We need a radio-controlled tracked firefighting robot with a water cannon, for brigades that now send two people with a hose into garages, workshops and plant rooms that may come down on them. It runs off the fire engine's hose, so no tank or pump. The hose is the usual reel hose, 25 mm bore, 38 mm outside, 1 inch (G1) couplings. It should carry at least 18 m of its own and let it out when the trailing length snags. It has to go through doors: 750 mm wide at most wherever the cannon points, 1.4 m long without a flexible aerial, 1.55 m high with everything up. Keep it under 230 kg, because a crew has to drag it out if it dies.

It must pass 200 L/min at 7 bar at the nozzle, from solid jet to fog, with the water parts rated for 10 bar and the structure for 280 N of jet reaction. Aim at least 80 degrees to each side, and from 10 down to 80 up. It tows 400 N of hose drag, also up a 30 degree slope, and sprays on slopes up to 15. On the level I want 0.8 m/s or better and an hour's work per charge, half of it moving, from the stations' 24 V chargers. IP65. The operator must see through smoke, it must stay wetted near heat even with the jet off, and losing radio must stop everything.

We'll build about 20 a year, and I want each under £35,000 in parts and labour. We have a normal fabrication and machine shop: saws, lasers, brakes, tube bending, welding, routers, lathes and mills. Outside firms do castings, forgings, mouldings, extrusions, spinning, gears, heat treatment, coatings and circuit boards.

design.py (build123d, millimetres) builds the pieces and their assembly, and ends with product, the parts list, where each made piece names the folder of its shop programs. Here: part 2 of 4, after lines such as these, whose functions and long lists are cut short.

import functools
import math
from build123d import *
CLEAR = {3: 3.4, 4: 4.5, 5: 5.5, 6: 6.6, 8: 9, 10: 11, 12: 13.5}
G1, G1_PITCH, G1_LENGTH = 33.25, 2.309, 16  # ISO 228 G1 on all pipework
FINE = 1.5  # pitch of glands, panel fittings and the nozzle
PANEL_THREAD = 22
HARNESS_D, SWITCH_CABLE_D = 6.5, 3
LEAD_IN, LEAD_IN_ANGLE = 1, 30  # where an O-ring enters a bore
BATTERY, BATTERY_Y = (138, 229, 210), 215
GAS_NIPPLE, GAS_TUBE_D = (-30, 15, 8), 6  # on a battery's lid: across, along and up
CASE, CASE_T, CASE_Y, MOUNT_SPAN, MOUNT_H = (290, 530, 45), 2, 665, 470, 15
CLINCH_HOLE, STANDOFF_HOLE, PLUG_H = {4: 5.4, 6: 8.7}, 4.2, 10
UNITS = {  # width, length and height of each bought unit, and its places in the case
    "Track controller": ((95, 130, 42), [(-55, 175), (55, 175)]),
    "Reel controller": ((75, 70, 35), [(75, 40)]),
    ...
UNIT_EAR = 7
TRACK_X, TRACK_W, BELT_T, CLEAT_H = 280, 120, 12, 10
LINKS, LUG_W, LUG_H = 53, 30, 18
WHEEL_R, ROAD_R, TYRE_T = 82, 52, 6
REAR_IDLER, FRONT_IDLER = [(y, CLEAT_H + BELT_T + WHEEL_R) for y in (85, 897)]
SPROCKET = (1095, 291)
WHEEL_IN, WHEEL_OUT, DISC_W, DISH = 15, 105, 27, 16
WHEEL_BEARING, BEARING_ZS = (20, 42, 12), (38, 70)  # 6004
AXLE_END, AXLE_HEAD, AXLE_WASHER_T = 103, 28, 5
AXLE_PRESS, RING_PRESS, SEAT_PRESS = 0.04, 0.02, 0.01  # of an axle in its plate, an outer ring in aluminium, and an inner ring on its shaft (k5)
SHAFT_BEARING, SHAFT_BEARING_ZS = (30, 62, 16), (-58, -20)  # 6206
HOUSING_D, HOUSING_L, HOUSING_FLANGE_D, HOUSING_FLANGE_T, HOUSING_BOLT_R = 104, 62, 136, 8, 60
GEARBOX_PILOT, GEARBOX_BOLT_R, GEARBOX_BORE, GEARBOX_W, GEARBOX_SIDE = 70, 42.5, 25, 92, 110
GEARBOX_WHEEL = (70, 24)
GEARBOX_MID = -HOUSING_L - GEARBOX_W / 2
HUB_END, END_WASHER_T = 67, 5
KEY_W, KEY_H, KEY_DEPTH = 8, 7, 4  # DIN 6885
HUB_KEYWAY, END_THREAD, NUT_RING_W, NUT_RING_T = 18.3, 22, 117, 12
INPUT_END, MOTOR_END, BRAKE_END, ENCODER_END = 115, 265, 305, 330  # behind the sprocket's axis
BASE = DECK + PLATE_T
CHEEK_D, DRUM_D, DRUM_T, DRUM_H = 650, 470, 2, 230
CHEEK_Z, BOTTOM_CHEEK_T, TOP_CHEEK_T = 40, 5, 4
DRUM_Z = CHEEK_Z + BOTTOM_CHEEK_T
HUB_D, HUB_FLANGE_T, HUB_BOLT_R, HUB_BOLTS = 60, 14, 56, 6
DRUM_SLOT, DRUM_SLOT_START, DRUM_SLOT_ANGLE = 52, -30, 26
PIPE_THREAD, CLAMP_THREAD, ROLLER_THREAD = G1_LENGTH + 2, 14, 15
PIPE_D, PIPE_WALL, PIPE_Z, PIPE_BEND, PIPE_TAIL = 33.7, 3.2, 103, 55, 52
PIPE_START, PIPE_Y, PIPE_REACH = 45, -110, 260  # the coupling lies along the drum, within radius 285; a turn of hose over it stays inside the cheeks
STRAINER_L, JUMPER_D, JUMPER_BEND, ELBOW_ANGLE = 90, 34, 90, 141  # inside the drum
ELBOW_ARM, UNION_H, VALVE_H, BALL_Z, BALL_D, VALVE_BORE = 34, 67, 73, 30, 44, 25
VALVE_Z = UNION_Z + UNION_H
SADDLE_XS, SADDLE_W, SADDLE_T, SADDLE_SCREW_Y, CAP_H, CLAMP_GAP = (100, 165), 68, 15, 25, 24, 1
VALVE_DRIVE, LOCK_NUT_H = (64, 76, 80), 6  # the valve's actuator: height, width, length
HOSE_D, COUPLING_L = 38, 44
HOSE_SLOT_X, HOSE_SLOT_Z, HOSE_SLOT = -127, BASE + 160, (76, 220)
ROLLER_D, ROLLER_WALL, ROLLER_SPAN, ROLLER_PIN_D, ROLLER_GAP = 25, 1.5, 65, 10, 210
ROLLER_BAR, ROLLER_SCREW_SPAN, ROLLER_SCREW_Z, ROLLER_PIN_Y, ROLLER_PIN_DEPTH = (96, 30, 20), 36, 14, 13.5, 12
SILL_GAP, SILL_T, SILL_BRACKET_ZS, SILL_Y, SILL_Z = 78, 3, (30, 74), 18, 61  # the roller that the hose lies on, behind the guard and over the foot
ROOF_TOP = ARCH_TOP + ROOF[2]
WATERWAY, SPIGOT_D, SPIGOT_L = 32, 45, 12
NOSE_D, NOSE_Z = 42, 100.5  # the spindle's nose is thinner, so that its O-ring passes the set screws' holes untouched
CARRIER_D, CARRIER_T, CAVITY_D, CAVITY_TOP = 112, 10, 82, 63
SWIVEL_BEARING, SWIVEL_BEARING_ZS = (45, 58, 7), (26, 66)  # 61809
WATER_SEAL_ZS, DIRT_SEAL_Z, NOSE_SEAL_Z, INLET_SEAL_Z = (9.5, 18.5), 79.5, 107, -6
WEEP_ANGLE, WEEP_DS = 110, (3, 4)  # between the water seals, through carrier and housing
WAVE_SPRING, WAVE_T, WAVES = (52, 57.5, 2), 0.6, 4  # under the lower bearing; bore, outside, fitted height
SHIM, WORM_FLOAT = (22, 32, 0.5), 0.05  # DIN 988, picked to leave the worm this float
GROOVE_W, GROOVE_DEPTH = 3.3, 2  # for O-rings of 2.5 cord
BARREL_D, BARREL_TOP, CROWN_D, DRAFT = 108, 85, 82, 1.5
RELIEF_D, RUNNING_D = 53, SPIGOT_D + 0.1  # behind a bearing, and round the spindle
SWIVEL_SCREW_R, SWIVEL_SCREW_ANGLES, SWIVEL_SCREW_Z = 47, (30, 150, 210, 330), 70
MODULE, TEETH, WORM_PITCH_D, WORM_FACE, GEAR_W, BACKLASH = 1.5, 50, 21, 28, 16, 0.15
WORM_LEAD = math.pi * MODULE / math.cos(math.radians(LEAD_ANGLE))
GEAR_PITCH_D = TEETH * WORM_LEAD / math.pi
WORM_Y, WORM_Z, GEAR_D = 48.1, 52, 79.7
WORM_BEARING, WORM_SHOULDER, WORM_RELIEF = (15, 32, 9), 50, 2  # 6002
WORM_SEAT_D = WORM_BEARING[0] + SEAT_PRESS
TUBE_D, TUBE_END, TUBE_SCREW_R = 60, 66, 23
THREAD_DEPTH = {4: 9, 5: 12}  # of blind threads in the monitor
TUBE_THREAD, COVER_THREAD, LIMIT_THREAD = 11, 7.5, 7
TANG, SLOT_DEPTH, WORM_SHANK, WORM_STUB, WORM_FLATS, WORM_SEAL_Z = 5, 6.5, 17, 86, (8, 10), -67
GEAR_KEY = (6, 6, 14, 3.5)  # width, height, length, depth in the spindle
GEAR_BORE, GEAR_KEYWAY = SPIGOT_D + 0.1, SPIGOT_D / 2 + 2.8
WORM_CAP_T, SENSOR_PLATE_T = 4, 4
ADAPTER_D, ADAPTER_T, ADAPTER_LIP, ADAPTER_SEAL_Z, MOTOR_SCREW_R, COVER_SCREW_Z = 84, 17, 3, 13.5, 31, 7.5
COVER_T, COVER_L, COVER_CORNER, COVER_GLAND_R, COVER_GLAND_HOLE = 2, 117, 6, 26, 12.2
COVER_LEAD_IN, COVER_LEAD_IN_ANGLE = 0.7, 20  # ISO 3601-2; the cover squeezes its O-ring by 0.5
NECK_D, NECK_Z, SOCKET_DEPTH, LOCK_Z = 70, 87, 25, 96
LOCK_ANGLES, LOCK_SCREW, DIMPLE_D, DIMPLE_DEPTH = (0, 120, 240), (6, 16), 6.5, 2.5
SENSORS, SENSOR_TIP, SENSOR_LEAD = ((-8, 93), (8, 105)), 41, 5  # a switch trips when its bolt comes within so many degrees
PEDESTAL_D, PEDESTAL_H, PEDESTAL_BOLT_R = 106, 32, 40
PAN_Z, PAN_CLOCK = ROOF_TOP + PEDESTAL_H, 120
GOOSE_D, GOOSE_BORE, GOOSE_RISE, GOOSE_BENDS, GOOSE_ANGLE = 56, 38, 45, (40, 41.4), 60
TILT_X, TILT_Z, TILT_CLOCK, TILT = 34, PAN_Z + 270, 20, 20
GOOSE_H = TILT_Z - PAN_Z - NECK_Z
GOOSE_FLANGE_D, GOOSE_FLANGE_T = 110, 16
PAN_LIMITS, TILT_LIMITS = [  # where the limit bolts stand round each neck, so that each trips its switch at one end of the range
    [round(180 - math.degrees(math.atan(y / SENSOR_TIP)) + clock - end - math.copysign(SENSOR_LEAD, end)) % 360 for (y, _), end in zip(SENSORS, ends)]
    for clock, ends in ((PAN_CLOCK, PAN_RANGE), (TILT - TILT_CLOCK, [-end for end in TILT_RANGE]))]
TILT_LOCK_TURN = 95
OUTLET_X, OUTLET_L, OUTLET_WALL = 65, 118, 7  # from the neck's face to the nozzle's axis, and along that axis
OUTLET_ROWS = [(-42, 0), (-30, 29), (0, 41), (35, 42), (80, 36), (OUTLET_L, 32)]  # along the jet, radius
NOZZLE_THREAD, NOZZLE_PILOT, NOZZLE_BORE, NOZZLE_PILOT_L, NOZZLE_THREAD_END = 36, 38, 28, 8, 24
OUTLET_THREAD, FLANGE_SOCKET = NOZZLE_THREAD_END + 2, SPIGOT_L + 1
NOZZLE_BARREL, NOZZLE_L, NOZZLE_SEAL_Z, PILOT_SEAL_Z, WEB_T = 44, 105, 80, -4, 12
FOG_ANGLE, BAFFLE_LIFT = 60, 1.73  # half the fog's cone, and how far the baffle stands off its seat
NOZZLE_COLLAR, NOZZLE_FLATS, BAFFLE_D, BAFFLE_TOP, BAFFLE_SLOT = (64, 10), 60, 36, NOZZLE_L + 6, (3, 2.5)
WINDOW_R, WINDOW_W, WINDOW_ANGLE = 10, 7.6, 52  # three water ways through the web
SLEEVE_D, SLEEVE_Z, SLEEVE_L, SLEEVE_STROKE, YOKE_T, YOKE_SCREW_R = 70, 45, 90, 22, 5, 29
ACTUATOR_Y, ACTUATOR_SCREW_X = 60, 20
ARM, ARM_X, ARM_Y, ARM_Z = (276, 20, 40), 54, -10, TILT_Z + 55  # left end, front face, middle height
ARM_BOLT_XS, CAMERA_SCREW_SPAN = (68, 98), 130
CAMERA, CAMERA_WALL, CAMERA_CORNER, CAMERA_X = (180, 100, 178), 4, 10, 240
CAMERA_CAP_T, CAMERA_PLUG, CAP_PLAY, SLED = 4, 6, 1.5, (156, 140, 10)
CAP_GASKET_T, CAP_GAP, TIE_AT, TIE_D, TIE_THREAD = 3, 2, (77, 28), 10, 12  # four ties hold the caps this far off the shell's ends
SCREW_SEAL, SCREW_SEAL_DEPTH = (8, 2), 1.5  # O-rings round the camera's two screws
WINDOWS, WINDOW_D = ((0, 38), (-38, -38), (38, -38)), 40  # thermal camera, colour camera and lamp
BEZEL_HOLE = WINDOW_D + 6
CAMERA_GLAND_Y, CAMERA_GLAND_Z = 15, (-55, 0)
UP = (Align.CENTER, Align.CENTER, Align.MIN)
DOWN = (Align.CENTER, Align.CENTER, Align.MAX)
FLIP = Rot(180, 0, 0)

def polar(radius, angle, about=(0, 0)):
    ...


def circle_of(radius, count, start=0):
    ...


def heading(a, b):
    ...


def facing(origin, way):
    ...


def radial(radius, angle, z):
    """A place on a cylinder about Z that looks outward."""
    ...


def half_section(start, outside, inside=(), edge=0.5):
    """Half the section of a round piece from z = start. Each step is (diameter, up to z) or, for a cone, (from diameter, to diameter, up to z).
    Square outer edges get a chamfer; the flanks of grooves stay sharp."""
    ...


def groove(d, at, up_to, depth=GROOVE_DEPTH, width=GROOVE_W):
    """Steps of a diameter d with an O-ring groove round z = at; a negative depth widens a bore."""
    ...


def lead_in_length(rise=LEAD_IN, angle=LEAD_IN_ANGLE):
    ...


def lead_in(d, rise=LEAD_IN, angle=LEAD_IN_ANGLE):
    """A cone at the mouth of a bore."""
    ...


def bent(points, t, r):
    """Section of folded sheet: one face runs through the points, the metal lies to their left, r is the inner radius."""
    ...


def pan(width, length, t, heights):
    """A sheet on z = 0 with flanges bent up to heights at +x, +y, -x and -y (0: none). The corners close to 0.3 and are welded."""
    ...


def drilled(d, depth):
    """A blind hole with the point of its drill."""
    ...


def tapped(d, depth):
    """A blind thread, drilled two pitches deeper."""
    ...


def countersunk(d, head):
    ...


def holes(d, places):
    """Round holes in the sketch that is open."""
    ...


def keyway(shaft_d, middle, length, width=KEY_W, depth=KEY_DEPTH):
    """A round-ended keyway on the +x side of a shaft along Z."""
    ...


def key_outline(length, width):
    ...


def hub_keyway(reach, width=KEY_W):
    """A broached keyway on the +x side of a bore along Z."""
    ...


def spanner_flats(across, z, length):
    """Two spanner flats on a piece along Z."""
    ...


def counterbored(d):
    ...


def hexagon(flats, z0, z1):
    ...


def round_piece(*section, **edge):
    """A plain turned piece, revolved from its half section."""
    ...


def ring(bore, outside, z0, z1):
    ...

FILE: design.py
def make_sill_bracket():
    """Lies on its back, with y up from the foot plate. It shares the lower bar's screws, and its back ends under the slot."""
    low, high = SILL_BRACKET_ZS
    with BuildPart() as part:
        with Locations((0, (low + high) / 2)):
            add(pan(SILL_GAP + 2 * SILL_T, high - low, SILL_T, (SILL_Y + 10, 0, SILL_Y + 10, 0)))
        with Locations((0, HOSE_SLOT_Z - BASE - HOSE_SLOT[1] / 2, 0)):
            Box(2 * SILL_GAP, high, 2 * SILL_T + 1, align=(Align.CENTER, Align.MIN, Align.MIN), mode=Mode.SUBTRACT)
        with Locations(*[(side * ROLLER_SCREW_SPAN / 2, HOSE_SLOT_Z - BASE - ROLLER_GAP / 2 - ROLLER_SCREW_Z) for side in (-1, 1)]):
            Hole(CLEAR[6] / 2)
        with Locations(facing((0, SILL_Z, SILL_Y), (1, 0, 0))):
            Hole(CLEAR[5] / 2)
    return part.part


# ---------------------------------------------------------------- reel

HUB_SCREWS = circle_of(HUB_BOLT_R, HUB_BOLTS, ELBOW_ANGLE - 30)  # the first two are the drive posts


def make_reel_hub():
    with BuildPart() as part:
        revolve(half_section(WHEEL_IN, [(HUB_D, CHEEK_Z - HUB_FLANGE_T), (2 * HUB_BOLT_R + 28, CHEEK_Z), (HUB_D - 0.2, HUB_END)], [(SHAFT_BEARING[0], HUB_END)]), Axis.Z)
        with Locations(*HUB_SCREWS):
            Hole(4)
        hub_keyway(HUB_KEYWAY)
    return part.part


def make_bottom_cheek():
    with BuildPart() as part:
        with BuildSketch():
            Circle(CHEEK_D / 2)
            Circle(HUB_D / 2, mode=Mode.SUBTRACT)
            holes(CLEAR[8], HUB_SCREWS)
            holes(70, circle_of(165, 5))  # drains
        extrude(amount=BOTTOM_CHEEK_T)
    return part.part


def make_top_cheek():
    with BuildPart() as part:
        with BuildSketch():
            Circle(CHEEK_D / 2)
            Circle(DRUM_D / 2 - DRUM_T - 8, mode=Mode.SUBTRACT)
        extrude(amount=TOP_CHEEK_T)
    return part.part


def make_drum():
    """Rolled, with its seam at -x and the slot for the reel pipe at +x."""
    z = PIPE_Z - DRUM_Z
    with BuildPart() as part:
        revolve(half_section(0, [(DRUM_D, DRUM_H)], [(DRUM_D - 2 * DRUM_T, DRUM_H)], edge=0), Axis.Z)
        with BuildSketch(Plane.XZ):
            with Locations((DRUM_D / 2, z)):
                Rectangle(4 * DRUM_T, DRUM_SLOT)
        revolve(axis=Axis.Z, revolution_arc=DRUM_SLOT_ANGLE, mode=Mode.SUBTRACT)
        with Locations(radial(DRUM_D / 2, 0, z), radial(DRUM_D / 2, DRUM_SLOT_ANGLE, z)):
            Hole(DRUM_SLOT / 2, 4 * DRUM_T)
    return part.part


PIPE_END = (PIPE_REACH, PIPE_Y + PIPE_BEND + PIPE_TAIL)


def make_reel_pipe():
    """Leads from the strainer out through the drum and turns along it; G1 at both ends."""
    with BuildPart() as part:
        with BuildLine():
            FilletPolyline((PIPE_START, PIPE_Y), (PIPE_REACH, PIPE_Y), PIPE_END, radius=PIPE_BEND)
        with BuildSketch(Plane.YZ.offset(PIPE_START)), Locations((PIPE_Y, 0)):
            Circle(PIPE_D / 2)
            Circle(PIPE_D / 2 - PIPE_WALL, mode=Mode.SUBTRACT)
        sweep()
        with Locations(facing((PIPE_START, PIPE_Y, 0), (1, 0, 0)), facing((*PIPE_END, 0), (0, -1, 0))):
            add(ring(G1, PIPE_D + 2, 0, PIPE_THREAD), mode=Mode.SUBTRACT)
    return part.part


CLAMP_SCREWS = [facing((side * SADDLE_SCREW_Y, -CLAMP_GAP / 2, 0), (0, 1, 0)) for side in (-1, 1)]


def pipe_clamp(height, hole):
    """Half a clamp, with the pipe's axis along Z and the metal toward -y."""
    with BuildPart() as part:
        with BuildSketch():
            with Locations((0, -CLAMP_GAP / 2)):
                Rectangle(SADDLE_W, height - CLAMP_GAP / 2, align=(Align.CENTER, Align.MAX))
            Circle(PIPE_D / 2, mode=Mode.SUBTRACT)
        extrude(amount=SADDLE_T / 2, both=True)
        with Locations(*CLAMP_SCREWS):
            hole()
    return part.part


def make_pipe_saddle():
    return pipe_clamp(PIPE_Z - DRUM_Z, lambda: tapped(6, CLAMP_THREAD))


def make_pipe_cap():
    return pipe_clamp(CAP_H, lambda: Hole(CLEAR[6] / 2))


RISER_Z = VALVE_Z + VALVE_H - G1_LENGTH
RISER_L = ROOF_TOP + G1_LENGTH - RISER_Z
RISER_THREADS = (G1_LENGTH + LOCK_NUT_H + 4, G1_LENGTH + 4)


def make_riser():
    """Carries valve and union from the pedestal; G1 at both ends, with a sealing lock nut on the valve"""
    lead, low, high = G1 - 3, RISER_THREADS[0] + 2, RISER_L - RISER_THREADS[1] - 2
    outside = [(lead, G1, 1.5), (G1, low), (G1, PIPE_D, low + 1), (PIPE_D, high - 1), (PIPE_D, G1, high), (G1, RISER_L - 1.5), (G1, lead, RISER_L)]
    return round_piece(0, outside, [(25, RISER_L)])


# ---------------------------------------------------------------- swivel, the same for pan and tilt

SWIVEL_SCREWS = [polar(SWIVEL_SCREW_R, angle) for angle in SWIVEL_SCREW_ANGLES]
TUBE_SCREWS = circle_of(TUBE_SCREW_R, 4, 45)
SPINDLE_END = NECK_Z + SOCKET_DEPTH
DIMPLES = [radial(SPIGOT_D / 2, angle, LOCK_Z) for angle in LOCK_ANGLES]
GEAR_Z = WORM_Z - GEAR_W / 2
WEEP = radial(BARREL_D / 2, WEEP_ANGLE, sum(WATER_SEAL_ZS) / 2)


def tube_end(side):
    """Looks out of the worm's tube: toward the motor (1) or the spanner end (-1)."""
    return Plane(origin=(side * TUBE_END, WORM_Y, WORM_Z), x_dir=(0, 1, 0), z_dir=(side, 0, 0)).location


def swivel_body():
    """The housing's outside: a barrel that is widest in the plane of the worm, blended into the worm's tube."""
    r, slope = BARREL_D / 2, math.tan(math.radians(DRAFT))
    foot, shoulder, crown = (slope * (WORM_Z - CARRIER_T) - r, CARRIER_T), (1.2 - r, BARREL_TOP - 17), (-CROWN_D / 2, BARREL_TOP)
    with BuildPart() as part:
        with BuildSketch(Plane.YZ):
            with BuildLine():
                Spline(foot, (-r, WORM_Z), shoulder, crown, tangents=[(-slope, 1), (0, 1), (0.2, 1), (1, 0.4)], tangent_scalars=[1] * 4)
                Polyline(crown, (0, BARREL_TOP), (0, CARRIER_T), foot)
            make_face()
        revolve(axis=Axis.Z)
        with Locations(Pos(0, WORM_Y, WORM_Z) * FLIP):
            Cylinder(TUBE_D / 2, 2 * TUBE_END, rotation=(0, 90, 0))
        fillet([edge for edge in part.edges().filter_by(GeomType.BSPLINE) if edge.center().Y > 0], 3)
    return part.part


HOUSING_MOUTHS = [(CAVITY_D, CARRIER_T, 0.5), (SWIVEL_BEARING[1], CAVITY_TOP, 0.5), (RUNNING_D, SWIVEL_BEARING_ZS[1] + SWIVEL_BEARING[2] + 1, LEAD_IN)]  # diameter, height, lead-in


def make_swivel_housing():
    seat, top = SWIVEL_BEARING[1], SWIVEL_BEARING_ZS[1] + SWIVEL_BEARING[2]
    with BuildPart() as part:
        add(swivel_body())
        add(round_piece(CARRIER_T, [(CAVITY_D, CAVITY_TOP), (seat, top), (RELIEF_D, top + 1), (RUNNING_D, BARREL_TOP)], edge=0), mode=Mode.SUBTRACT)
        for d, z, rise in HOUSING_MOUTHS:
            with Locations(Pos(0, 0, z) * FLIP):
                lead_in(d, rise)
        with Locations(WEEP):
            Hole(WEEP_DS[1] / 2, BARREL_D / 4)
        with Locations(tube_end(1)):
            Hole(WORM_BEARING[1] / 2)
        with Locations(tube_end(1), tube_end(-1)):
            lead_in(WORM_BEARING[1], 0.5)
            with Locations(*TUBE_SCREWS):
                tapped(4, TUBE_THREAD)
        with Locations(*[(x, y, BARREL_TOP) for x, y in SWIVEL_SCREWS]):
            counterbored(5)
    return part.part


def make_seal_carrier():
    """Closes the housing, holds the lower bearing on its wave spring and the two water seals, and plugs into what feeds it."""
    floor, top = SWIVEL_BEARING_ZS[0] - WAVE_SPRING[2], SWIVEL_BEARING_ZS[0] + SWIVEL_BEARING[2]
    outside = [*groove(SPIGOT_D - 0.05, INLET_SEAL_Z, 0), (CARRIER_D, CARRIER_T), (CAVITY_D - 0.05, top)]
    seals = [*groove(RUNNING_D, WATER_SEAL_ZS[0], 0, -GROOVE_DEPTH)[:2], *groove(RUNNING_D, WATER_SEAL_ZS[1], floor, -GROOVE_DEPTH)]
    with BuildPart() as part:
        revolve(half_section(-SPIGOT_L, outside, [(WATERWAY, 3), *seals, (SWIVEL_BEARING[1], top)]), Axis.Z)
        with Locations(*SWIVEL_SCREWS):
            Hole(CLEAR[5] / 2)
        with Locations(WEEP):
            Hole(WEEP_DS[0] / 2, BARREL_D / 2)  # what passes the first seal runs out here, and not into the gears
    return part.part


def make_swivel_spindle():
    """The waterway through a joint; three set screws in its dimples lock the next casting to it"""
    d, free, seat, (low, high) = SPIGOT_D, SPIGOT_D - 0.05, SPIGOT_D + SEAT_PRESS, SWIVEL_BEARING_ZS
    steps = [(d - 2, free, 6), (free, low - 1), (seat, GEAR_Z + GEAR_W), (50, high), (seat, high + SWIVEL_BEARING[2] + 1)]
    steps += groove(free, DIRT_SEAL_Z, NOSE_Z) + groove(NOSE_D - 0.05, NOSE_SEAL_Z, SPINDLE_END)
    with BuildPart() as part:
        revolve(half_section(4, steps, [(WATERWAY, SPINDLE_END)]), Axis.Z)
        keyway(d, WORM_Z, GEAR_KEY[2], GEAR_KEY[0], GEAR_KEY[3])
        with Locations(*DIMPLES):
            drilled(DIMPLE_D, DIMPLE_DEPTH)
    return part.part


def make_gear_spacer():
    return round_piece(SWIVEL_BEARING_ZS[0] + SWIVEL_BEARING[2], [(50, GEAR_Z)], [(SPIGOT_D + 0.1, GEAR_Z)], edge=0.3)


WORM_ROOT, WORM_TIP = WORM_PITCH_D - 2.5 * MODULE, WORM_PITCH_D + 2 * MODULE
WORM_GAP = WORM_LEAD / 2 - 2.5 * MODULE * math.tan(math.radians(20))  # at the root


def worm_blank(stock=0):
    """Its two bearing seats are ground after hardening; the wheel runs out in a relief at each shoulder."""
    d, half, seat_end = WORM_SEAT_D + 2 * stock, WORM_FACE / 2, WORM_SHOULDER + WORM_BEARING[2]
    thin, seat_start = WORM_BEARING[0] - 0.4, WORM_SHOULDER + WORM_RELIEF
    steps = [*groove(10, WORM_SEAL_Z, -seat_end - 1, 1, 2), (d, -seat_start), (thin, -WORM_SHOULDER), (WORM_SHANK, -half), (WORM_TIP, half)]
    steps += [(WORM_SHANK, WORM_SHOULDER), (thin, seat_start), (d, seat_end), (d, thin, seat_end + 1), (thin, TUBE_END)]
    return round_piece(-WORM_STUB, steps)


def make_worm():
    """Single start, right-handed and self-locking; its thread is hardened and runs in grease. A slot takes the motor's tang, and two flats a spanner"""
    out = WORM_TIP / 2 + 0.5
    wide = WORM_GAP / 2 + (out - WORM_ROOT / 2) * math.tan(math.radians(20))
    gap = Plane.XZ * Face(Wire.make_polygon([(WORM_ROOT / 2, -WORM_GAP / 2), (out, -wide), (out, wide), (WORM_ROOT / 2, WORM_GAP / 2)]))
    turn = Solid.sweep(gap, Wire([Edge.make_helix(WORM_LEAD, WORM_LEAD, WORM_PITCH_D / 2)]), is_frenet=True)
    with BuildPart() as part:
        add(worm_blank())
        for k in range(-4, 4):
            add(Pos(0, 0, k * WORM_LEAD) * turn, mode=Mode.SUBTRACT)
        with Locations((0, 0, TUBE_END)):
            Box(TANG, 20, SLOT_DEPTH, align=DOWN, mode=Mode.SUBTRACT)
        spanner_flats(WORM_FLATS[0], -WORM_STUB, WORM_FLATS[1])
    return part.part


BEARING_DEPTH = WORM_SHOULDER + WORM_BEARING[2] - TUBE_END  # the worm's bearings lie this far under the tube's ends


def make_worm_cap():
    with BuildPart() as part:
        revolve(half_section(BEARING_DEPTH + SHIM[2] + WORM_FLOAT, [(WORM_BEARING[1] - 0.05, 0), (TUBE_D, WORM_CAP_T)], [(24, BEARING_DEPTH + 3), (10.2, WORM_CAP_T)]), Axis.Z)
        with Locations(*TUBE_SCREWS):
            Hole(CLEAR[4] / 2)
    return part.part


SENSOR_PLACES = [(y - WORM_Y, WORM_Z - z) for y, z in SENSORS]  # seen on the spanner end of the tube


def make_sensor_plate():
    """Lies on the worm cap and holds the two limit switches beside the neck."""
    with BuildPart() as part:
        with BuildSketch():
            with BuildLine():
                CenterArc((0, 0), TUBE_D / 2, 0, 360)
                for at in SENSOR_PLACES:
                    CenterArc(at, 11, 0, 360)
            make_hull()
            Circle(8, mode=Mode.SUBTRACT)
            holes(CLEAR[4], TUBE_SCREWS)
            holes(8, SENSOR_PLACES)  # M8 x 1
        extrude(amount=SENSOR_PLATE_T)
    return part.part


def cover_screws(radius, shift=0):
    return [radial(radius, 45 + 90 * k, COVER_SCREW_Z + shift) for k in range(4)]


def make_motor_adapter():
    """Holds the worm's bearing, and carries the gearmotor and its cover."""
    outside = [(WORM_BEARING[1] - 0.05, 0), (ADAPTER_D + 2 * COVER_T, ADAPTER_LIP), *groove(ADAPTER_D - 0.2, ADAPTER_SEAL_Z, ADAPTER_T, 1.4, 2.7)]
    with BuildPart() as part:
        revolve(half_section(BEARING_DEPTH, outside, [(24, ADAPTER_T)]), Axis.Z)
        with Locations((0, 0, ADAPTER_T)):
            with Locations(*TUBE_SCREWS):
                counterbored(4)
            with PolarLocations(MOTOR_SCREW_R, 4):
                tapped(4, THREAD_DEPTH[4])
        with Locations(*cover_screws(ADAPTER_D / 2)):
            tapped(4, COVER_THREAD)
    return part.part


COVER_GLANDS = [polar(COVER_GLAND_R, angle) for angle in (120, 180, 240)]  # one for each limit switch, and the harness


def make_motor_cover():
    """A spun cup, with its open end on z = 0."""
    section = bent([(0, COVER_L - COVER_T), (ADAPTER_D / 2, COVER_L - COVER_T), (ADAPTER_D / 2, 0)], COVER_T, COVER_CORNER)
    with BuildPart() as part:
        revolve(Plane.XZ * section, Axis.Z)
        with Locations(FLIP):
            lead_in(ADAPTER_D, COVER_LEAD_IN, COVER_LEAD_IN_ANGLE)
        with Locations(*COVER_GLANDS):
            Hole(COVER_GLAND_HOLE / 2)
        with Locations(*cover_screws(ADAPTER_D / 2, -ADAPTER_LIP)):
            Hole(CLEAR[4] / 2, 2 * COVER_T)
    return part.part


# ---------------------------------------------------------------- monitor

def make_pedestal():
    with BuildPart() as part:
        revolve(half_section(0, [(PEDESTAL_D, PEDESTAL_H)], [(G1, PEDESTAL_H - FLANGE_SOCKET), (SPIGOT_D, PEDESTAL_H)]), Axis.Z)
        with Locations((0, 0, PEDESTAL_H)):
            lead_in(SPIGOT_D)
            with PolarLocations(PEDESTAL_BOLT_R, 4, 45):
                counterbored(8)
            with Locations(Rot(0, 0, PAN_CLOCK)), Locations(*SWIVEL_SCREWS):
                tapped(5, THREAD_DEPTH[5])
    return part.part


NOSE_DEPTH, NOSE_RISE = NOSE_Z - NECK_Z + 0.5, (SPIGOT_D - NOSE_D) / 2  # where a neck's socket narrows, and by how much


def neck_holes(lock_turn, limits):
    """The socket for a spindle, three set screws and two limit bolts, in a neck along Z whose face is at z = 0."""
    steps = [(SPIGOT_D + 2 * LEAD_IN, SPIGOT_D, lead_in_length()), (SPIGOT_D, NOSE_DEPTH), (SPIGOT_D, NOSE_D, NOSE_DEPTH + lead_in_length(NOSE_RISE)), (NOSE_D, SOCKET_DEPTH)]
    add(round_piece(0, steps, edge=0), mode=Mode.SUBTRACT)
    with Locations(*lock_places(lock_turn)):
        Hole(LOCK_SCREW[0] / 2, NECK_D / 4)
    with Locations(*limit_places(limits)):
        tapped(5, LIMIT_THREAD)


def lock_places(turn):
    return [radial(NECK_D / 2, turn + angle, LOCK_Z - NECK_Z) for angle in LOCK_ANGLES]


def limit_places(limits):
    return [radial(NECK_D / 2, angle, z - NECK_Z) for angle, (_, z) in zip(limits, SENSORS)]


def goose_path():
    """Up from the pan neck, out to the right, and back round into the tilt axis."""
    first, second = GOOSE_BENDS
    turn = (TILT_X + GOOSE_FLANGE_T - 2, GOOSE_H - second)
    with BuildLine(Plane.XZ) as path:
        rise = Line((0, SOCKET_DEPTH / 2), (0, GOOSE_RISE))
        out = CenterArc((first, GOOSE_RISE), first, 180, -GOOSE_ANGLE)
        back = CenterArc(turn, second, -GOOSE_ANGLE, 90 + GOOSE_ANGLE)
        Spline(out @ 1, back @ 0, tangents=[out % 1, back % 0])
        Line(back @ 1, (TILT_X + 1, GOOSE_H))
    return path.wire()


def goose_pipe(d):
    with BuildPart() as part:
        with BuildSketch(Plane.XY.offset(SOCKET_DEPTH / 2)):
            Circle(d / 2)
        sweep(path=goose_path())
    return part.part


TILT_FLANGE = Plane(origin=(TILT_X, 0, GOOSE_H), x_dir=(0, *polar(1, TILT_CLOCK)), z_dir=(-1, 0, 0)).location
ARM_PAD_Z = ARM_Z - PAN_Z - NECK_Z
LUG_THREADS = [facing((x, ARM_Y, ARM_PAD_Z), (0, -1, 0)) for x in ARM_BOLT_XS]


def gooseneck_body():
    """The casting's outside, parted on y = 0: neck, pipe, tilt flange, and the lug for the camera arm."""
    top, x0, x1 = ARM_PAD_Z + ARM[2] / 2, TILT_X + GOOSE_FLANGE_T / 2, ARM_BOLT_XS[1] + 16
    with BuildPart() as part:
        add(goose_pipe(GOOSE_D))
        add(round_piece(0, [(NECK_D, SOCKET_DEPTH + 5), (NECK_D, GOOSE_D - 2, GOOSE_RISE - 2)], edge=0))
        add(TILT_FLANGE * round_piece(-GOOSE_FLANGE_T - 6, [(GOOSE_D - 6, GOOSE_FLANGE_D - 4, -GOOSE_FLANGE_T), (GOOSE_FLANGE_D, 0)], edge=0))
        with BuildSketch(Plane.XZ) as lug:
            Polygon((x0, GOOSE_H), (x1 - 12, GOOSE_H - GOOSE_BENDS[1]), (x1, top), (x0, top), align=None)
            fillet(lug.vertices().group_by(Axis.Y)[-1], 6)
        extrude(lug.sketch, -ARM_Y, dir=(0, -1, 0), taper=DRAFT)
        extrude(lug.sketch, -ARM_Y, dir=(0, 1, 0), taper=DRAFT)
    return part.part


def make_gooseneck():
    with BuildPart() as part:
        add(gooseneck_body())
        add(goose_pipe(GOOSE_BORE), mode=Mode.SUBTRACT)
        neck_holes(0, PAN_LIMITS)
        with Locations(TILT_FLANGE):
            Cylinder(SPIGOT_D / 2, FLANGE_SOCKET, align=DOWN, mode=Mode.SUBTRACT)
            lead_in(SPIGOT_D)
            with Locations(*SWIVEL_SCREWS):
                tapped(5, THREAD_DEPTH[5])
        with Locations(*LUG_THREADS):
            Hole(4, 3 * -ARM_Y)
    return part.part


JET = Plane(origin=(0, 0, OUTLET_X), x_dir=(0, 0, -1), z_dir=(1, 0, 0)).location  # the nozzle's axis in the outlet elbow


def outlet_bulb(wall):
    """A teardrop round the nozzle's axis, inside the wall given."""
    rows = [(max(r - wall, 0), z + wall * (r < 30) * (1 - r / 100)) for z, r in OUTLET_ROWS]
    if wall:
        rows[-2:] = [(NOZZLE_BORE / 2 + 7, OUTLET_ROWS[-2][0] - 6), (NOZZLE_BORE / 2 + 1, OUTLET_L - NOZZLE_THREAD_END)]
    with BuildPart() as part:
        with BuildSketch(Plane.XZ):
            with BuildLine():
                Spline(*rows, tangents=[(1, 0), (0, 1)], tangent_scalars=[1, 1])
                Polyline(rows[-1], *[(rows[-1][0], OUTLET_L)] * bool(wall), (0, OUTLET_L), rows[0])
            make_face()
        revolve(axis=Axis.Z)
    return JET * part.part


def outlet_body():
    """The casting's outside, parted on y = 0: the neck stands along Z and the jet leaves along +x."""
    with BuildPart() as part:
        add(outlet_bulb(0))
        add(round_piece(0, [(NECK_D, OUTLET_X - 8)], edge=0))
        fillet(part.edges(Select.NEW), 6)
    return part.part


def outlet_room():
    with BuildPart() as part:
        add(outlet_bulb(OUTLET_WALL))
        add(round_piece(0, [(GOOSE_BORE, OUTLET_X)], edge=0))
    return part.part


def make_outlet_elbow():
    with BuildPart() as part:
        add(outlet_body())
        add(outlet_room(), mode=Mode.SUBTRACT)
        neck_holes(TILT_LOCK_TURN, TILT_LIMITS)
        with Locations(JET * Pos(0, 0, OUTLET_L)):
            Cylinder(NOZZLE_PILOT / 2, NOZZLE_PILOT_L, align=DOWN, mode=Mode.SUBTRACT)
            lead_in(NOZZLE_PILOT)
            Cylinder(NOZZLE_THREAD / 2, OUTLET_THREAD, align=DOWN, mode=Mode.SUBTRACT)
            Cylinder((NOZZLE_THREAD - FINE) / 2, OUTLET_THREAD + 12, align=DOWN, mode=Mode.SUBTRACT)
    return part.part


WEB_TOP = WEB_T - NOZZLE_THREAD_END


def cone_foot(d, rim_z):
    """Where a cone at the fog's angle, as wide as the baffle at rim_z, has narrowed to d."""
    return rim_z - (BAFFLE_D - d) / 2 / math.tan(math.radians(FOG_ANGLE))


def make_nozzle_body():
    """Screws into the outlet elbow with M36 x 1.5. A web at its inlet holds the baffle."""
    start, mouth = -NOZZLE_THREAD_END, cone_foot(NOZZLE_BORE, NOZZLE_L)
    outside = [(NOZZLE_THREAD - 2, NOZZLE_THREAD, start + 1), (NOZZLE_THREAD, -NOZZLE_PILOT_L - 3), (NOZZLE_THREAD - 2.4, -NOZZLE_PILOT_L + 0.5)]
    outside += [*groove(NOZZLE_PILOT - 0.05, PILOT_SEAL_Z, YOKE_T, 1.5, 2.7), (NOZZLE_COLLAR[0], YOKE_T + NOZZLE_COLLAR[1]), *groove(NOZZLE_BARREL, NOZZLE_SEAL_Z, NOZZLE_L)]
    with BuildPart() as part:
        revolve(half_section(start, outside, [(0, WEB_TOP), (NOZZLE_BORE, mouth), (NOZZLE_BORE, BAFFLE_D, NOZZLE_L)]), Axis.Z)
        with BuildSketch(Plane.XY.offset(start)):
            Circle(4)
            for k in range(3):
                SlotArc(Edge.make_circle(WINDOW_R, start_angle=120 * k, end_angle=120 * k + WINDOW_ANGLE), WINDOW_W)
        extrude(amount=WEB_T, mode=Mode.SUBTRACT)
        spanner_flats(NOZZLE_FLATS, YOKE_T, NOZZLE_COLLAR[1])
    return part.part


def make_baffle():
    rim = NOZZLE_L + BAFFLE_LIFT
    steps = [(6.6, 8, 2 - NOZZLE_THREAD_END), (8, WEB_TOP - 2.5), (6.2, WEB_TOP), (12, cone_foot(12, rim)), (12, BAFFLE_D, rim), (BAFFLE_D, BAFFLE_TOP)]
    with BuildPart() as part:
        revolve(half_section(-NOZZLE_THREAD_END, steps), Axis.Z)
        with Locations((0, 0, BAFFLE_TOP)):
            Box(BAFFLE_SLOT[0], 2 * BAFFLE_D, BAFFLE_SLOT[1], align=DOWN, mode=Mode.SUBTRACT)
    return part.part


def make_pattern_sleeve():
    """Pushed out it gathers a solid jet; drawn back it lets the cone open."""
    grip = [step for k in range(3) for step in ((SLEEVE_D, 24 + 12 * k), (SLEEVE_D - 4, 30 + 12 * k))]
    outside = [*grip, (SLEEVE_D, 64), (SLEEVE_D, SLEEVE_D + 6, 70), (SLEEVE_D + 6, SLEEVE_L)]
    bore = NOZZLE_BARREL + 0.1
    with BuildPart() as part:
        revolve(half_section(0, outside, [(bore + 2 * LEAD_IN, bore, lead_in_length()), (bore, SLEEVE_L - 10), (bore, SLEEVE_D - 6, SLEEVE_L)]), Axis.Z)
        with Locations(FLIP), PolarLocations(YOKE_SCREW_R, 4, 45):
            tapped(4, THREAD_DEPTH[4])
    return part.part

def make_actuator_bracket():
    """Clamped between outlet elbow and nozzle."""
    with BuildPart() as part:
        with BuildSketch():
            with BuildLine():
                CenterArc((0, 0), 32, 0, 360)
                for side in (-1, 1):
                    CenterArc((side * ACTUATOR_SCREW_X, ACTUATOR_Y), 12, 0, 360)
            make_hull()
            Circle(NOZZLE_PILOT / 2 + 0.15, mode=Mode.SUBTRACT)
            holes(12, [(0, ACTUATOR_Y)])
            holes(CLEAR[4], [(side * ACTUATOR_SCREW_X, ACTUATOR_Y) for side in (-1, 1)])
        extrude(amount=YOKE_T)
    return part.part


def make_sleeve_yoke():
    with BuildPart() as part:
        with BuildSketch():
            with BuildLine():
                CenterArc((0, 0), SLEEVE_D / 2 + 1, 0, 360)
                CenterArc((0, ACTUATOR_Y), 10, 0, 360)
            make_hull()
            Circle(NOZZLE_BARREL / 2 + 0.5, mode=Mode.SUBTRACT)
            holes(CLEAR[6], [(0, ACTUATOR_Y)])
            holes(CLEAR[4], circle_of(YOKE_SCREW_R, 4, 45))
        extrude(amount=YOKE_T)
    return part.part


# ---------------------------------------------------------------- camera

CAMERA_SCREW_XS = (-CAMERA_SCREW_SPAN / 2, CAMERA_SCREW_SPAN / 2)
EYE_SCREW_X, EYE_SINK = 14, 9
EYE_SCREWS = [(x + side * EYE_SCREW_X, z) for x, z in WINDOWS for side in (-1, 1)]
ARM_BOLTS = [facing((x - ARM_X, 0, 0), (0, 1, 0)) for x in ARM_BOLT_XS]
ARM_SCREWS = [facing((CAMERA_X + x - ARM_X, 0, 0), (0, 1, 0)) for x in CAMERA_SCREW_XS]


def make_camera_arm():
    """Along X from its left end; its front face is at y = 0."""
    with BuildPart() as part:
        Box(*ARM, align=(Align.MIN, Align.MAX, Align.CENTER))
        with Locations(*ARM_BOLTS):
            Hole(CLEAR[8] / 2)
        with Locations(*ARM_SCREWS):
            Hole(CLEAR[6] / 2)
    return part.part


def camera_wall(x, z, side):
    """Looks out of the shell's front (1) or back (-1)."""
    return facing((x, side * CAMERA[1] / 2, z), (0, side, 0))


def camera_flank(y, z, side):
    return facing((side * CAMERA[0] / 2, y, z), (side, 0, 0))


CAMERA_GLANDS, CAMERA_VENT = [camera_flank(CAMERA_GLAND_Y, z, -1) for z in CAMERA_GLAND_Z], camera_flank(CAMERA_GLAND_Y, 0, 1)


def make_camera_shell():
    reach = CAMERA_WALL + 1
    with BuildPart() as part:
        with BuildSketch():
            RectangleRounded(CAMERA[0], CAMERA[1], CAMERA_CORNER)
            RectangleRounded(CAMERA[0] - 2 * CAMERA_WALL, CAMERA[1] - 2 * CAMERA_WALL, CAMERA_CORNER - CAMERA_WALL, mode=Mode.SUBTRACT)
        extrude(amount=CAMERA[2] / 2, both=True)
        with Locations(*[camera_wall(x, z, 1) for x, z in WINDOWS]):
            Hole(BEZEL_HOLE / 2, reach)
        with Locations(*[camera_wall(x, 0, -1) for x in CAMERA_SCREW_XS]):
            Hole(CLEAR[6] / 2, reach)
        with Locations(CAMERA_VENT, *CAMERA_GLANDS):
            Hole(6, reach)  # M12 x 1.5
    return part.part


CAP_PLUG = [size - 2 * (CAMERA_WALL + CAP_PLAY) for size in CAMERA[:2]]  # loose in the raw extrusion
CAP_POCKET, CAP_POCKET_R = (CAP_PLUG[0] - 30, CAP_PLUG[1] - 12), 10
TIES = [(x * TIE_AT[0], y * TIE_AT[1]) for x in (-1, 1) for y in (-1, 1)]
TIE_L = CAMERA[2] + 2 * (CAP_GAP - CAMERA_PLUG)
TIE_ENDS = [facing((0, 0, side * TIE_L / 2), (0, 0, side)) for side in (-1, 1)]


def make_camera_cap():
    """Its plug stands up from z = 0."""
    with BuildPart() as part:
        with BuildSketch():
            RectangleRounded(CAMERA[0], CAMERA[1], CAMERA_CORNER)
        extrude(amount=-CAMERA_CAP_T)
        with BuildSketch():
            RectangleRounded(*CAP_PLUG, CAMERA_CORNER - CAMERA_WALL)
            RectangleRounded(*CAP_POCKET, CAP_POCKET_R, mode=Mode.SUBTRACT)
        extrude(amount=CAMERA_PLUG)
        with Locations(*TIES):
            Hole(CLEAR[4] / 2)
    return part.part


def make_camera_gasket():
    """Foam between a cap and the shell's sawn end"""
    with BuildPart() as part:
        with BuildSketch():
            RectangleRounded(CAMERA[0], CAMERA[1], CAMERA_CORNER)
            RectangleRounded(*CAP_PLUG, CAMERA_CORNER - CAMERA_WALL, mode=Mode.SUBTRACT)
        extrude(amount=CAP_GASKET_T)
    return part.part


def make_camera_tie():
    with BuildPart() as part:
        Cylinder(TIE_D / 2, TIE_L)
        with Locations(*TIE_ENDS):
            tapped(4, TIE_THREAD)
    return part.part


SCREW_SEAL_D = SCREW_SEAL[0] + 2 * SCREW_SEAL[1]


def make_camera_sled():
    """Carries both cameras and the lamp inside the shell's back"""
    with BuildPart() as part:
        with BuildSketch():
            RectangleRounded(SLED[0], SLED[1], 8)
            holes(6, [(x, 0) for x in CAMERA_SCREW_XS])
        extrude(amount=-SLED[2])
        with Locations(*[(x, 0) for x in CAMERA_SCREW_XS]):
            Hole(SCREW_SEAL_D / 2, SCREW_SEAL_DEPTH)
        with Locations(*EYE_SCREWS):
            countersunk(CLEAR[4], EYE_SINK)
    return part.part


def make_window_bezel():
    """Bonded into the shell; the pane is bonded into it"""
    return round_piece(-CAMERA_WALL, [(BEZEL_HOLE - 0.1, 0), (WINDOW_D + 14, 5)], [(WINDOW_D - 6, 1), (WINDOW_D + 0.4, 5)])


# ---------------------------------------------------------------- standard parts

HEADS = {3: 5.5, 4: 7, 5: 8.5, 6: 10, 8: 13}
KEYS = {3: 2.5, 4: 3, 5: 4, 6: 5, 8: 6}


def shank(d, length):
    lead = min(0.12 * d, 0.6)
    return [(d - 2 * lead, d, lead - length), (d, 0)]


def socket_screw(d, length, head, key, top):
    with BuildPart() as part:
        revolve(half_section(-length, shank(d, length) + head, edge=0), Axis.Z)
        add(hexagon(key, top - 0.5 * d, top), mode=Mode.SUBTRACT)
    return part.part


def make_cap_screw(d, length):
    return socket_screw(d, length, [(HEADS[d], 0.9 * d), (HEADS[d], 0.9 * HEADS[d], d)], KEYS[d], d)


def make_button_screw(d, length):
    head, top = {3: 5.7, 4: 7.6, 5: 9.5, 6: 10.5, 8: 14}[d], 0.55 * d
    dome = [(head, 0.15 * top), (head, 0.9 * head, 0.4 * top), (0.9 * head, 0.7 * head, 0.75 * top), (0.7 * head, 0.45 * head, top)]
    return socket_screw(d, length, dome, 0.62 * d, top)


def make_sunk_screw(d, length):
    with BuildPart() as part:
        revolve(half_section(-length, [shank(d, length)[0], (d, -0.62 * d), (d, 2.24 * d, 0)], edge=0), Axis.Z)
        add(hexagon(0.62 * d, -0.44 * d, 0), mode=Mode.SUBTRACT)
    return part.part


def make_set_screw(d, length):
    return socket_screw(d, length, [], d / 2, 0)


def make_hex_bolt(d, length, flats, height):
    with BuildPart() as part:
        revolve(half_section(-length, shank(d, length), edge=0), Axis.Z)
        add(hexagon(flats, 0, height))
    return part.part


def make_nut(d, flats, height, collar=0):
    with BuildPart() as part:
        add(hexagon(flats, 0, height))
        if collar:
            add(round_piece(height, [(0.94 * flats, 0.8 * flats, height + collar)]))
        Hole(d / 2)
    return part.part


def make_clinch_nut(d):
    outside, top = {4: (7.9, 2), 6: (11, 4)}[d]
    return round_piece(-0.9, [(CLINCH_HOLE[d], 0), (outside, top)], [(d, top)], edge=0)


GLAND_H = 22


def make_gland(cable):
    """M12 x 1.5, closed on its cable."""
    flats = 15
    with BuildPart() as part:
        revolve(half_section(-8, [(12, 5.5), (0.98 * flats, GLAND_H - 6), (0.98 * flats, 0.8 * flats, GLAND_H)], edge=0), Axis.Z)
        add(hexagon(flats, 0, 3.5))
        add(hexagon(flats, 6, GLAND_H - 9))
        Hole(cable / 2)
    return part.part


def make_bearing(bore, outside, width):
    """Inner and outer ring."""
    parting = bore + 0.32 * (outside - bore)
    return round_piece(0, [(parting, width)], [(bore, width)]), round_piece(0, [(outside, width)], [(parting + 0.5, width)])


def make_o_ring(bore, cord):
    with BuildPart() as part:
        Torus((bore + cord) / 2, cord / 2)
    return part.part


def make_wave_spring():
    """Its crests stand 0.2 into the faces that it presses apart."""
    bore, outside, height = WAVE_SPRING
    swing, angles = (height - WAVE_T) / 2 + 0.2, range(0, 351, 5)
    rims = [Edge.make_spline([Vector(*polar(d / 2, a), (height - WAVE_T) / 2 + swing * math.cos(math.radians(WAVES * (a + 5)))) for a in angles]) for d in (bore, outside)]
    with BuildPart() as part:
        extrude(Face.make_surface_from_curves(*rims), WAVE_T, dir=(0, 0, 1))
    return part.part


def make_circlip(groove_d, width, thickness):
    """DIN 472, as it lies in its groove."""
    with BuildPart() as part:
        add(ring(groove_d - 2 * width, groove_d, 0, thickness))
        Box(groove_d, 8, thickness, align=(Align.MIN, Align.CENTER, Align.MIN), mode=Mode.SUBTRACT)
    return part.part


def make_key(shaft_d, middle, length, width=KEY_W, height=KEY_H, depth=KEY_DEPTH):
    """DIN 6885 A, as it lies in a shaft along Z."""
    with BuildPart() as part:
        extrude(Plane.YZ.offset(shaft_d / 2 - depth) * Pos(0, middle) * key_outline(length, width), height, dir=(1, 0, 0))
    return part.part


def make_hub_cap():
    z, d = WHEEL_OUT - DISH, WHEEL_BEARING[1]
    with BuildPart() as part:
        revolve(half_section(z - 4.5, [(d + 1, z), (d + 4, z + 2), (d - 2, d - 10, AXLE_END + 4)]), Axis.Z)
        revolve(half_section(z - 4.5, [(d - 4, z), (d - 5, d - 13, AXLE_END + 2)], edge=0), Axis.Z, mode=Mode.SUBTRACT)
    return part.part


def make_rubber_mount():
    with BuildPart() as part:
        revolve(half_section(-7, [(6, 0), (20, MOUNT_H)], edge=0), Axis.Z)
        with Locations((0, 0, MOUNT_H)):
            Hole(3, 9)
    return part.part


def make_grommet(hole, wall, ways, d=HARNESS_D):
    with BuildPart() as part:
        revolve(half_section(-wall - 2, [(hole + 4, -wall), (hole, 0), (hole + 6, 4)], edge=0), Axis.Z)
        with Locations(*ways):
            Hole(d / 2 + 0.05)
    return part.part


# ---------------------------------------------------------------- bought units

def track_links():
    """A place for each link on the inside of the belt, from where it runs onto the sprocket; local y points into the loop."""
    hubs, cord = [SPROCKET, REAR_IDLER, FRONT_IDLER], WHEEL_R + BELT_T / 2
    pitch = (sum(map(math.dist, hubs, hubs[1:] + hubs[:1])) + 2 * math.pi * cord) / LINKS
    links, s = [], 0
    for before, at, after in zip(hubs[-1:] + hubs, hubs, hubs[1:] + hubs[:1]):
        first = heading(before, at)
        wrap = (heading(at, after) - first) % 360
        arc, run = math.radians(wrap) * cord, math.dist(at, after)
        while s < arc + run - 1:
            way = first + wrap * min(s / arc, 1)
            links.append(Pos(*polar(max(s - arc, 0), way, polar(WHEEL_R, way - 90, at))) * Rot(0, 0, way))
            s += pitch
        s -= arc + run
    return links


def track_loop(radius):
    with BuildSketch() as loop:
        Polygon(REAR_IDLER, FRONT_IDLER, SPROCKET, align=None)
        offset(amount=radius)
    return loop.sketch


def make_track():
    """An endless rubber belt with cleats outside and drive lugs along the middle of its inside."""
    links, tread = track_links(), BELT_T + CLEAT_H
    with BuildPart() as part:
        with BuildSketch():
            add(track_loop(WHEEL_R + BELT_T))
            with Locations(*links):
                Polygon((-9, -tread - 1), (9, -tread - 1), (14, -BELT_T / 2), (-14, -BELT_T / 2), align=None)
            add(track_loop(WHEEL_R + tread), mode=Mode.INTERSECT)
            add(track_loop(WHEEL_R), mode=Mode.SUBTRACT)
        extrude(amount=TRACK_W / 2, both=True)
        with BuildSketch():
            with Locations(*links):
                Polygon((-17, -2), (17, -2), (9, LUG_H), (-9, LUG_H), align=None)
        extrude(amount=LUG_W / 2, both=True)
    return part.part


def behind(s, y=0):
    """Looks backward along a gearmotor's motor, s behind the output's axis."""
    return Plane(origin=(-s, y, GEARBOX_MID), x_dir=(0, 1, 0), z_dir=(-1, 0, 0)).location


def gearbox_case():
    """Hollow-shaft case with a 70 pilot and four M8 on 85."""
    with BuildPart() as part:
        with BuildSketch(Plane.XY.offset(-HOUSING_L)):
            RectangleRounded(GEARBOX_SIDE, GEARBOX_SIDE, 20)
        extrude(amount=-GEARBOX_W)
        with Locations((0, 0, -HOUSING_L)):
            CounterBoreHole(20.1, GEARBOX_PILOT / 2, 3.5)
            with PolarLocations(GEARBOX_BOLT_R, 4, 45):
                Hole(4, 18)
        with Locations((0, 0, GEARBOX_MID)):
            Cylinder(GEARBOX_WHEEL[0] / 2 + 0.1, GEARBOX_WHEEL[1] + 0.1, mode=Mode.SUBTRACT)
    return part.part


def make_gearbox_output():
    with BuildPart() as part:
        add(ring(GEARBOX_BORE, 40, -HOUSING_L - GEARBOX_W, -HOUSING_L - 4))
        add(Pos(0, 0, GEARBOX_MID) * ring(40, GEARBOX_WHEEL[0], -GEARBOX_WHEEL[1] / 2, GEARBOX_WHEEL[1] / 2))
        hub_keyway(15.8)
    return part.part


def make_track_gearbox():
    with BuildPart() as part:
        add(gearbox_case())
        with Locations(behind(0)):
            add(round_piece(GEARBOX_SIDE / 2, [(88, INPUT_END - 10), (GEARBOX_SIDE, INPUT_END)]))
            Cylinder(12.2, INPUT_END, align=UP, mode=Mode.SUBTRACT)
    return part.part


def make_track_motor():
    with BuildPart() as part:
        with BuildSketch(Plane.XY.offset(INPUT_END)):
            RectangleRounded(GEARBOX_SIDE, GEARBOX_SIDE, 22)
        extrude(amount=MOTOR_END - INPUT_END)
        add(round_piece(INPUT_END, [(24.2, INPUT_END + 18), (62, MOTOR_END - 18), (15.2, MOTOR_END)], edge=0), mode=Mode.SUBTRACT)
    return part.part


def make_track_rotor():
    return round_piece(GEARBOX_WHEEL[0] / 2 + 1, [(24, INPUT_END + 20), (60, MOTOR_END - 20), (15, BRAKE_END + 15)])


def make_track_brake():
    """Its release lever, at -x, latches, so that a dead robot can be towed."""
    with BuildPart() as part:
        revolve(half_section(MOTOR_END, [(102, MOTOR_END + 12), (96, BRAKE_END)], [(15.2, BRAKE_END)]), Axis.Z)
        with Locations(radial(40, 180, MOTOR_END + 26)):
            add(round_piece(0, [(8, 35), (16, 55)]))
    return part.part


def make_track_encoder():
    with BuildPart() as part:
        revolve(half_section(BRAKE_END, [(58, ENCODER_END)]), Axis.Z)
        add(round_piece(BRAKE_END, [(15.2, BRAKE_END + 16)], edge=0), mode=Mode.SUBTRACT)
    return part.part


REEL_WORM_Y, REEL_MOTOR_D, REEL_MOTOR_END, REEL_ENCODER = 50, 90, 250, (58, 26)


def make_reel_gearmotor():
    with BuildPart() as part:
        add(gearbox_case())
        with Locations(behind(0, REEL_WORM_Y)):
            add(round_piece(GEARBOX_WHEEL[0] / 2 + 1, [(60, 75), (REEL_MOTOR_D, REEL_MOTOR_END)]))
        with Locations((0, 0, -HOUSING_L)), PolarLocations(GEARBOX_BOLT_R, 4, 45):
            Hole(4, 18)
    return part.part


def make_reel_encoder():
    top = -HOUSING_L - GEARBOX_W
    return round_piece(top - REEL_ENCODER[1], [(REEL_ENCODER[0], top)], [(0, top - 2), (42, top)])


def make_worm_wheel():
    """Throated, so that it meets the worm along lines. Each gap is what the worm sweeps as both turn; at half height one stands on +x."""
    reach, flank = WORM_TIP / 2 + MODULE / 4, math.tan(math.radians(20))

    def side(radius, z, way):
        angles = []
        for step in range(-120, 121):
            x, y = polar(radius, step / 4)
            if (out := math.hypot(WORM_Y - x, z)) <= reach:
                thread = WORM_LEAD * math.atan2(z, WORM_Y - x) / math.tau + way * (WORM_LEAD / 4 + BACKLASH / 2 + (WORM_PITCH_D / 2 - out) * flank)
                angles.append(way * (step / 4 - math.degrees((y - thread) / (GEAR_PITCH_D / 2))))
        return Vector(*polar(radius, way * max(angles)), z + GEAR_W / 2)

    def gap(z):
        root, tip = WORM_Y - math.sqrt(reach ** 2 - z ** 2) + 0.01, GEAR_D / 2 + 0.2
        rise, fall = [[side(radius, z, way) for radius in (root, (root + tip) / 2, tip)] for way in (-1, 1)]
        return Wire([Edge.make_three_point_arc(*rise), Edge.make_line(rise[2], fall[2]), Edge.make_three_point_arc(*fall[::-1]), Edge.make_line(fall[0], rise[0])])

    tooth_gap = Solid.make_loft([gap(k * (GEAR_W / 4 + 0.05)) for k in range(-2, 3)])
    with BuildPart() as part:
        with BuildSketch(Plane.XZ):
            with Locations((GEAR_BORE / 2, 0)):
                Rectangle((GEAR_D - GEAR_BORE) / 2, GEAR_W, align=Align.MIN)
            holes(WORM_PITCH_D - 2 * MODULE, [(WORM_Y, GEAR_W / 2)])
        revolve(axis=Axis.Z)
        with PolarLocations(0, TEETH):
            add(tooth_gap, mode=Mode.SUBTRACT)
        hub_keyway(GEAR_KEYWAY, GEAR_KEY[0])
    return part.part


GEARMOTOR_DS, GEARMOTOR_L = ((52, 54), (42, 38)), 84  # gearhead and motor of pan and of tilt; to the motor's back


def make_gearmotor(gearhead, motor):
    """Planetary gearhead with a flange, brushed motor and encoder."""
    with BuildPart() as part:
        revolve(half_section(-2, [(23.9, 0), (72, 5), (gearhead, 38), (motor, GEARMOTOR_L), (30, GEARMOTOR_L + 10)]), Axis.Z)
        Hole(5.05, 20)
        with PolarLocations(MOTOR_SCREW_R, 4):
            Hole(CLEAR[4] / 2)
    return part.part


def make_gearmotor_shaft():
    tip = -ADAPTER_T - 6
    with BuildPart() as part:
        revolve(half_section(tip, [(10, 20)]), Axis.Z)
        with Locations(*[(side * (TANG / 2 + 1.95), 0, tip) for side in (-1, 1)]):
            Box(4, 12, 7, align=UP, mode=Mode.SUBTRACT)
    return part.part


def make_limit_switch():
    return round_piece(0, [(8, 44), (5, 50)])


def make_actuator():
    with BuildPart() as part:
        with BuildSketch():
            SlotOverall(2 * ACTUATOR_SCREW_X + 12, 20)
        extrude(amount=-8)
        Cylinder(14, 72, align=DOWN)
        Hole(5.05, 52)
        with Locations((-ACTUATOR_SCREW_X, 0), (ACTUATOR_SCREW_X, 0)):
            Hole(2)
    return part.part


def make_actuator_rod():
    with BuildPart() as part:
        revolve(half_section(SLEEVE_STROKE - 52, [(10, SLEEVE_Z - YOKE_T)]), Axis.Z)
        with Locations((0, 0, SLEEVE_Z - YOKE_T)):
            Hole(3, 14)
    return part.part


ELBOW_SEAT = ELBOW_ARM - G1_LENGTH


def make_elbow():
    """G1 female at +x and +z."""
    with BuildPart() as part:
        Sphere(19.5)
        with Locations(Rot(0, 0, 0), Rot(0, 90, 0)):
            add(round_piece(0, [(38, ELBOW_SEAT), (42, ELBOW_ARM)]))
        Sphere(14, mode=Mode.SUBTRACT)
        with Locations(Rot(0, 0, 0), Rot(0, 90, 0)):
            add(round_piece(0, [(27, ELBOW_SEAT - 3), (G1, ELBOW_ARM)], edge=0), mode=Mode.SUBTRACT)
    return part.part


STRAINER_X, FERRULE_L = PIPE_START + G1_LENGTH - STRAINER_L, 42
JUMPER_ENDS = [facing((*polar(ELBOW_ARM, ELBOW_ANGLE), 0), (*polar(1, ELBOW_ANGLE), 0)), facing((STRAINER_X, PIPE_Y, 0), (-1, 0, 0))]


def make_jumper_hose():
    """Loops from the elbow to the strainer, so that the union carries no load from the reel; a G1 male swivel end on each side."""
    run = (PIPE_Y + JUMPER_BEND * (1 - math.cos(math.radians(ELBOW_ANGLE)))) / math.sin(math.radians(ELBOW_ANGLE))
    with BuildPart() as part:
        with BuildLine():
            out = Line(polar(ELBOW_ARM + FERRULE_L, ELBOW_ANGLE), polar(run, ELBOW_ANGLE))
            loop = JernArc(out @ 1, out % 1, JUMPER_BEND, 360 - ELBOW_ANGLE)
            Line(loop @ 1, (STRAINER_X - FERRULE_L, PIPE_Y))
        with BuildSketch(Plane(JUMPER_ENDS[0]).offset(FERRULE_L)):
            Circle(JUMPER_D / 2)
            Circle(VALVE_BORE / 2, mode=Mode.SUBTRACT)
        sweep()
        with Locations(*JUMPER_ENDS):
            add(round_piece(-G1_LENGTH, [(G1, 0), (38, FERRULE_L)], [(VALVE_BORE, FERRULE_L)], edge=0))
            add(make_nut(G1, 41, 6))
    return part.part


def make_strainer():
    """G1 female at both ends, with the flow toward +Z; the screen comes out through the cap of its leg. The mesh is left out"""
    leg = Pos(0, 0, 34) * Rot(0, 45, 0)
    with BuildPart() as part:
        revolve(half_section(0, [(40, STRAINER_L)], edge=0), Axis.Z)
        for z in (0, STRAINER_L - 14):
            add(hexagon(41, z, z + 14))
        with Locations(leg):
            add(round_piece(0, [(34, 62)]))
            add(hexagon(27, 62, 72))
            Cylinder(13.5, 56, align=UP, mode=Mode.SUBTRACT)
        add(round_piece(0, [(G1, G1_LENGTH + 3), (28, STRAINER_L - G1_LENGTH - 3), (G1, STRAINER_L)], edge=0), mode=Mode.SUBTRACT)
    return part.part


def make_hose_coupling():
    """G1 swivel nut, ferrule and clamp bolt."""
    with BuildPart() as part:
        add(hexagon(41, -G1_LENGTH, 8))
        revolve(half_section(8, [(32, 12), (44, COUPLING_L)]), Axis.Z)
        with Locations(Pos(0, -22, 28) * Rot(90, 0, 0)):
            Cylinder(7, 24)
        add(round_piece(-G1_LENGTH, [(G1, 3), (VALVE_BORE, COUPLING_L)], edge=0), mode=Mode.SUBTRACT)
    return part.part


UNION_PORT_Z, UNION_D = 42, 62


def make_union_rotor():
    with BuildPart() as part:
        revolve(half_section(-G1_LENGTH, [(G1, 0), (34, 14), (40, 24), (34, 32)], edge=0), Axis.Z)
        add(hexagon(41, 0, 8))
        Hole(VALVE_BORE / 2)
    return part.part


def make_union_housing():
    """G1 female on top, and two push-in fittings for the sprinklers."""
    inside = [(34.1, 13.9), (40.1, 24.1), (34.1, 32.1), (VALVE_BORE, UNION_H - G1_LENGTH - 3), (G1, UNION_H)]
    with BuildPart() as part:
        revolve(half_section(9, [(UNION_D, UNION_H - 14), (46, UNION_H)], inside, edge=0), Axis.Z)
        with Locations(*[Pos(x, UNION_D / 2 - 6, UNION_PORT_Z) * Rot(-90, 0, 0) for x in (-9, 9)]):
            Cylinder(7, 26, align=UP)
    return part.part


VALVE_AXIS = Pos(0, 0, BALL_Z) * Rot(0, 90, 0)


def make_valve_body():
    """G1 male below and female above, with the actuator toward +x."""
    with BuildPart() as part:
        revolve(half_section(-G1_LENGTH, [(G1, 0), (46, 6), (58, 54), (44, VALVE_H)], [(VALVE_BORE, VALVE_H - G1_LENGTH - 3), (G1, VALVE_H)], edge=0), Axis.Z)
        with Locations(VALVE_AXIS):
            add(round_piece(24, [(30, 46)]))
            with Locations((0, 0, 46)):
                Box(*VALVE_DRIVE, align=UP)
            Cylinder(6.05, 60, align=UP, mode=Mode.SUBTRACT)
            Sphere(BALL_D / 2 + 0.05, mode=Mode.SUBTRACT)
    return part.part


def make_valve_ball():
    with BuildPart() as part:
        with Locations(VALVE_AXIS):
            Sphere(BALL_D / 2)
            Cylinder(6, 60, align=UP)
        Hole(VALVE_BORE / 2)
    return part.part


def make_sprinkler():
    with BuildPart() as part:
        revolve(half_section(-26, [(13, -14), (16, 0), (17, 9, 20)], edge=0), Axis.Z)
        add(hexagon(22, 0, 7))
    return part.part


TERMINAL = (45, 95)  # a battery's posts stand this far across and along it


def make_battery():
    with BuildPart() as part:
        Box(*BATTERY, align=UP)
        fillet(part.edges().filter_by(Axis.Z), 6)
        fillet(part.edges().group_by(Axis.Z)[-1], 3)
        with Locations(*[(TERMINAL[0], side * TERMINAL[1], BATTERY[2]) for side in (-1, 1)]):
            Cylinder(9, 8, align=UP)
        with Locations((GAS_NIPPLE[0], 0, BATTERY[2])):
            Box(12, 2 * GAS_NIPPLE[1], GAS_NIPPLE[2] + 5, align=UP)  # all six cells vent through this nipple
    return part.part


def make_unit(name):
    """A potted or boxed unit on two ears, with a row of terminals or plugs on top."""
    width, length, height = UNITS[name][0]
    with BuildPart() as part:
        Box(min(width, 30), length + 4 * UNIT_EAR, 3, align=UP)
        Box(width, length, height - 8, align=UP)
        Box(width - 8, length - 20, height, align=UP)
        with Locations(*[(0, side * (length / 2 + UNIT_EAR)) for side in (-1, 1)]):
            Hole(CLEAR[4] / 2)
    return part.part


def make_stop_button():
    return round_piece(-48, [(20, -14), (PANEL_THREAD, 0), (30, 12), (20, 20), (40, 28), (40, 26, 34)])
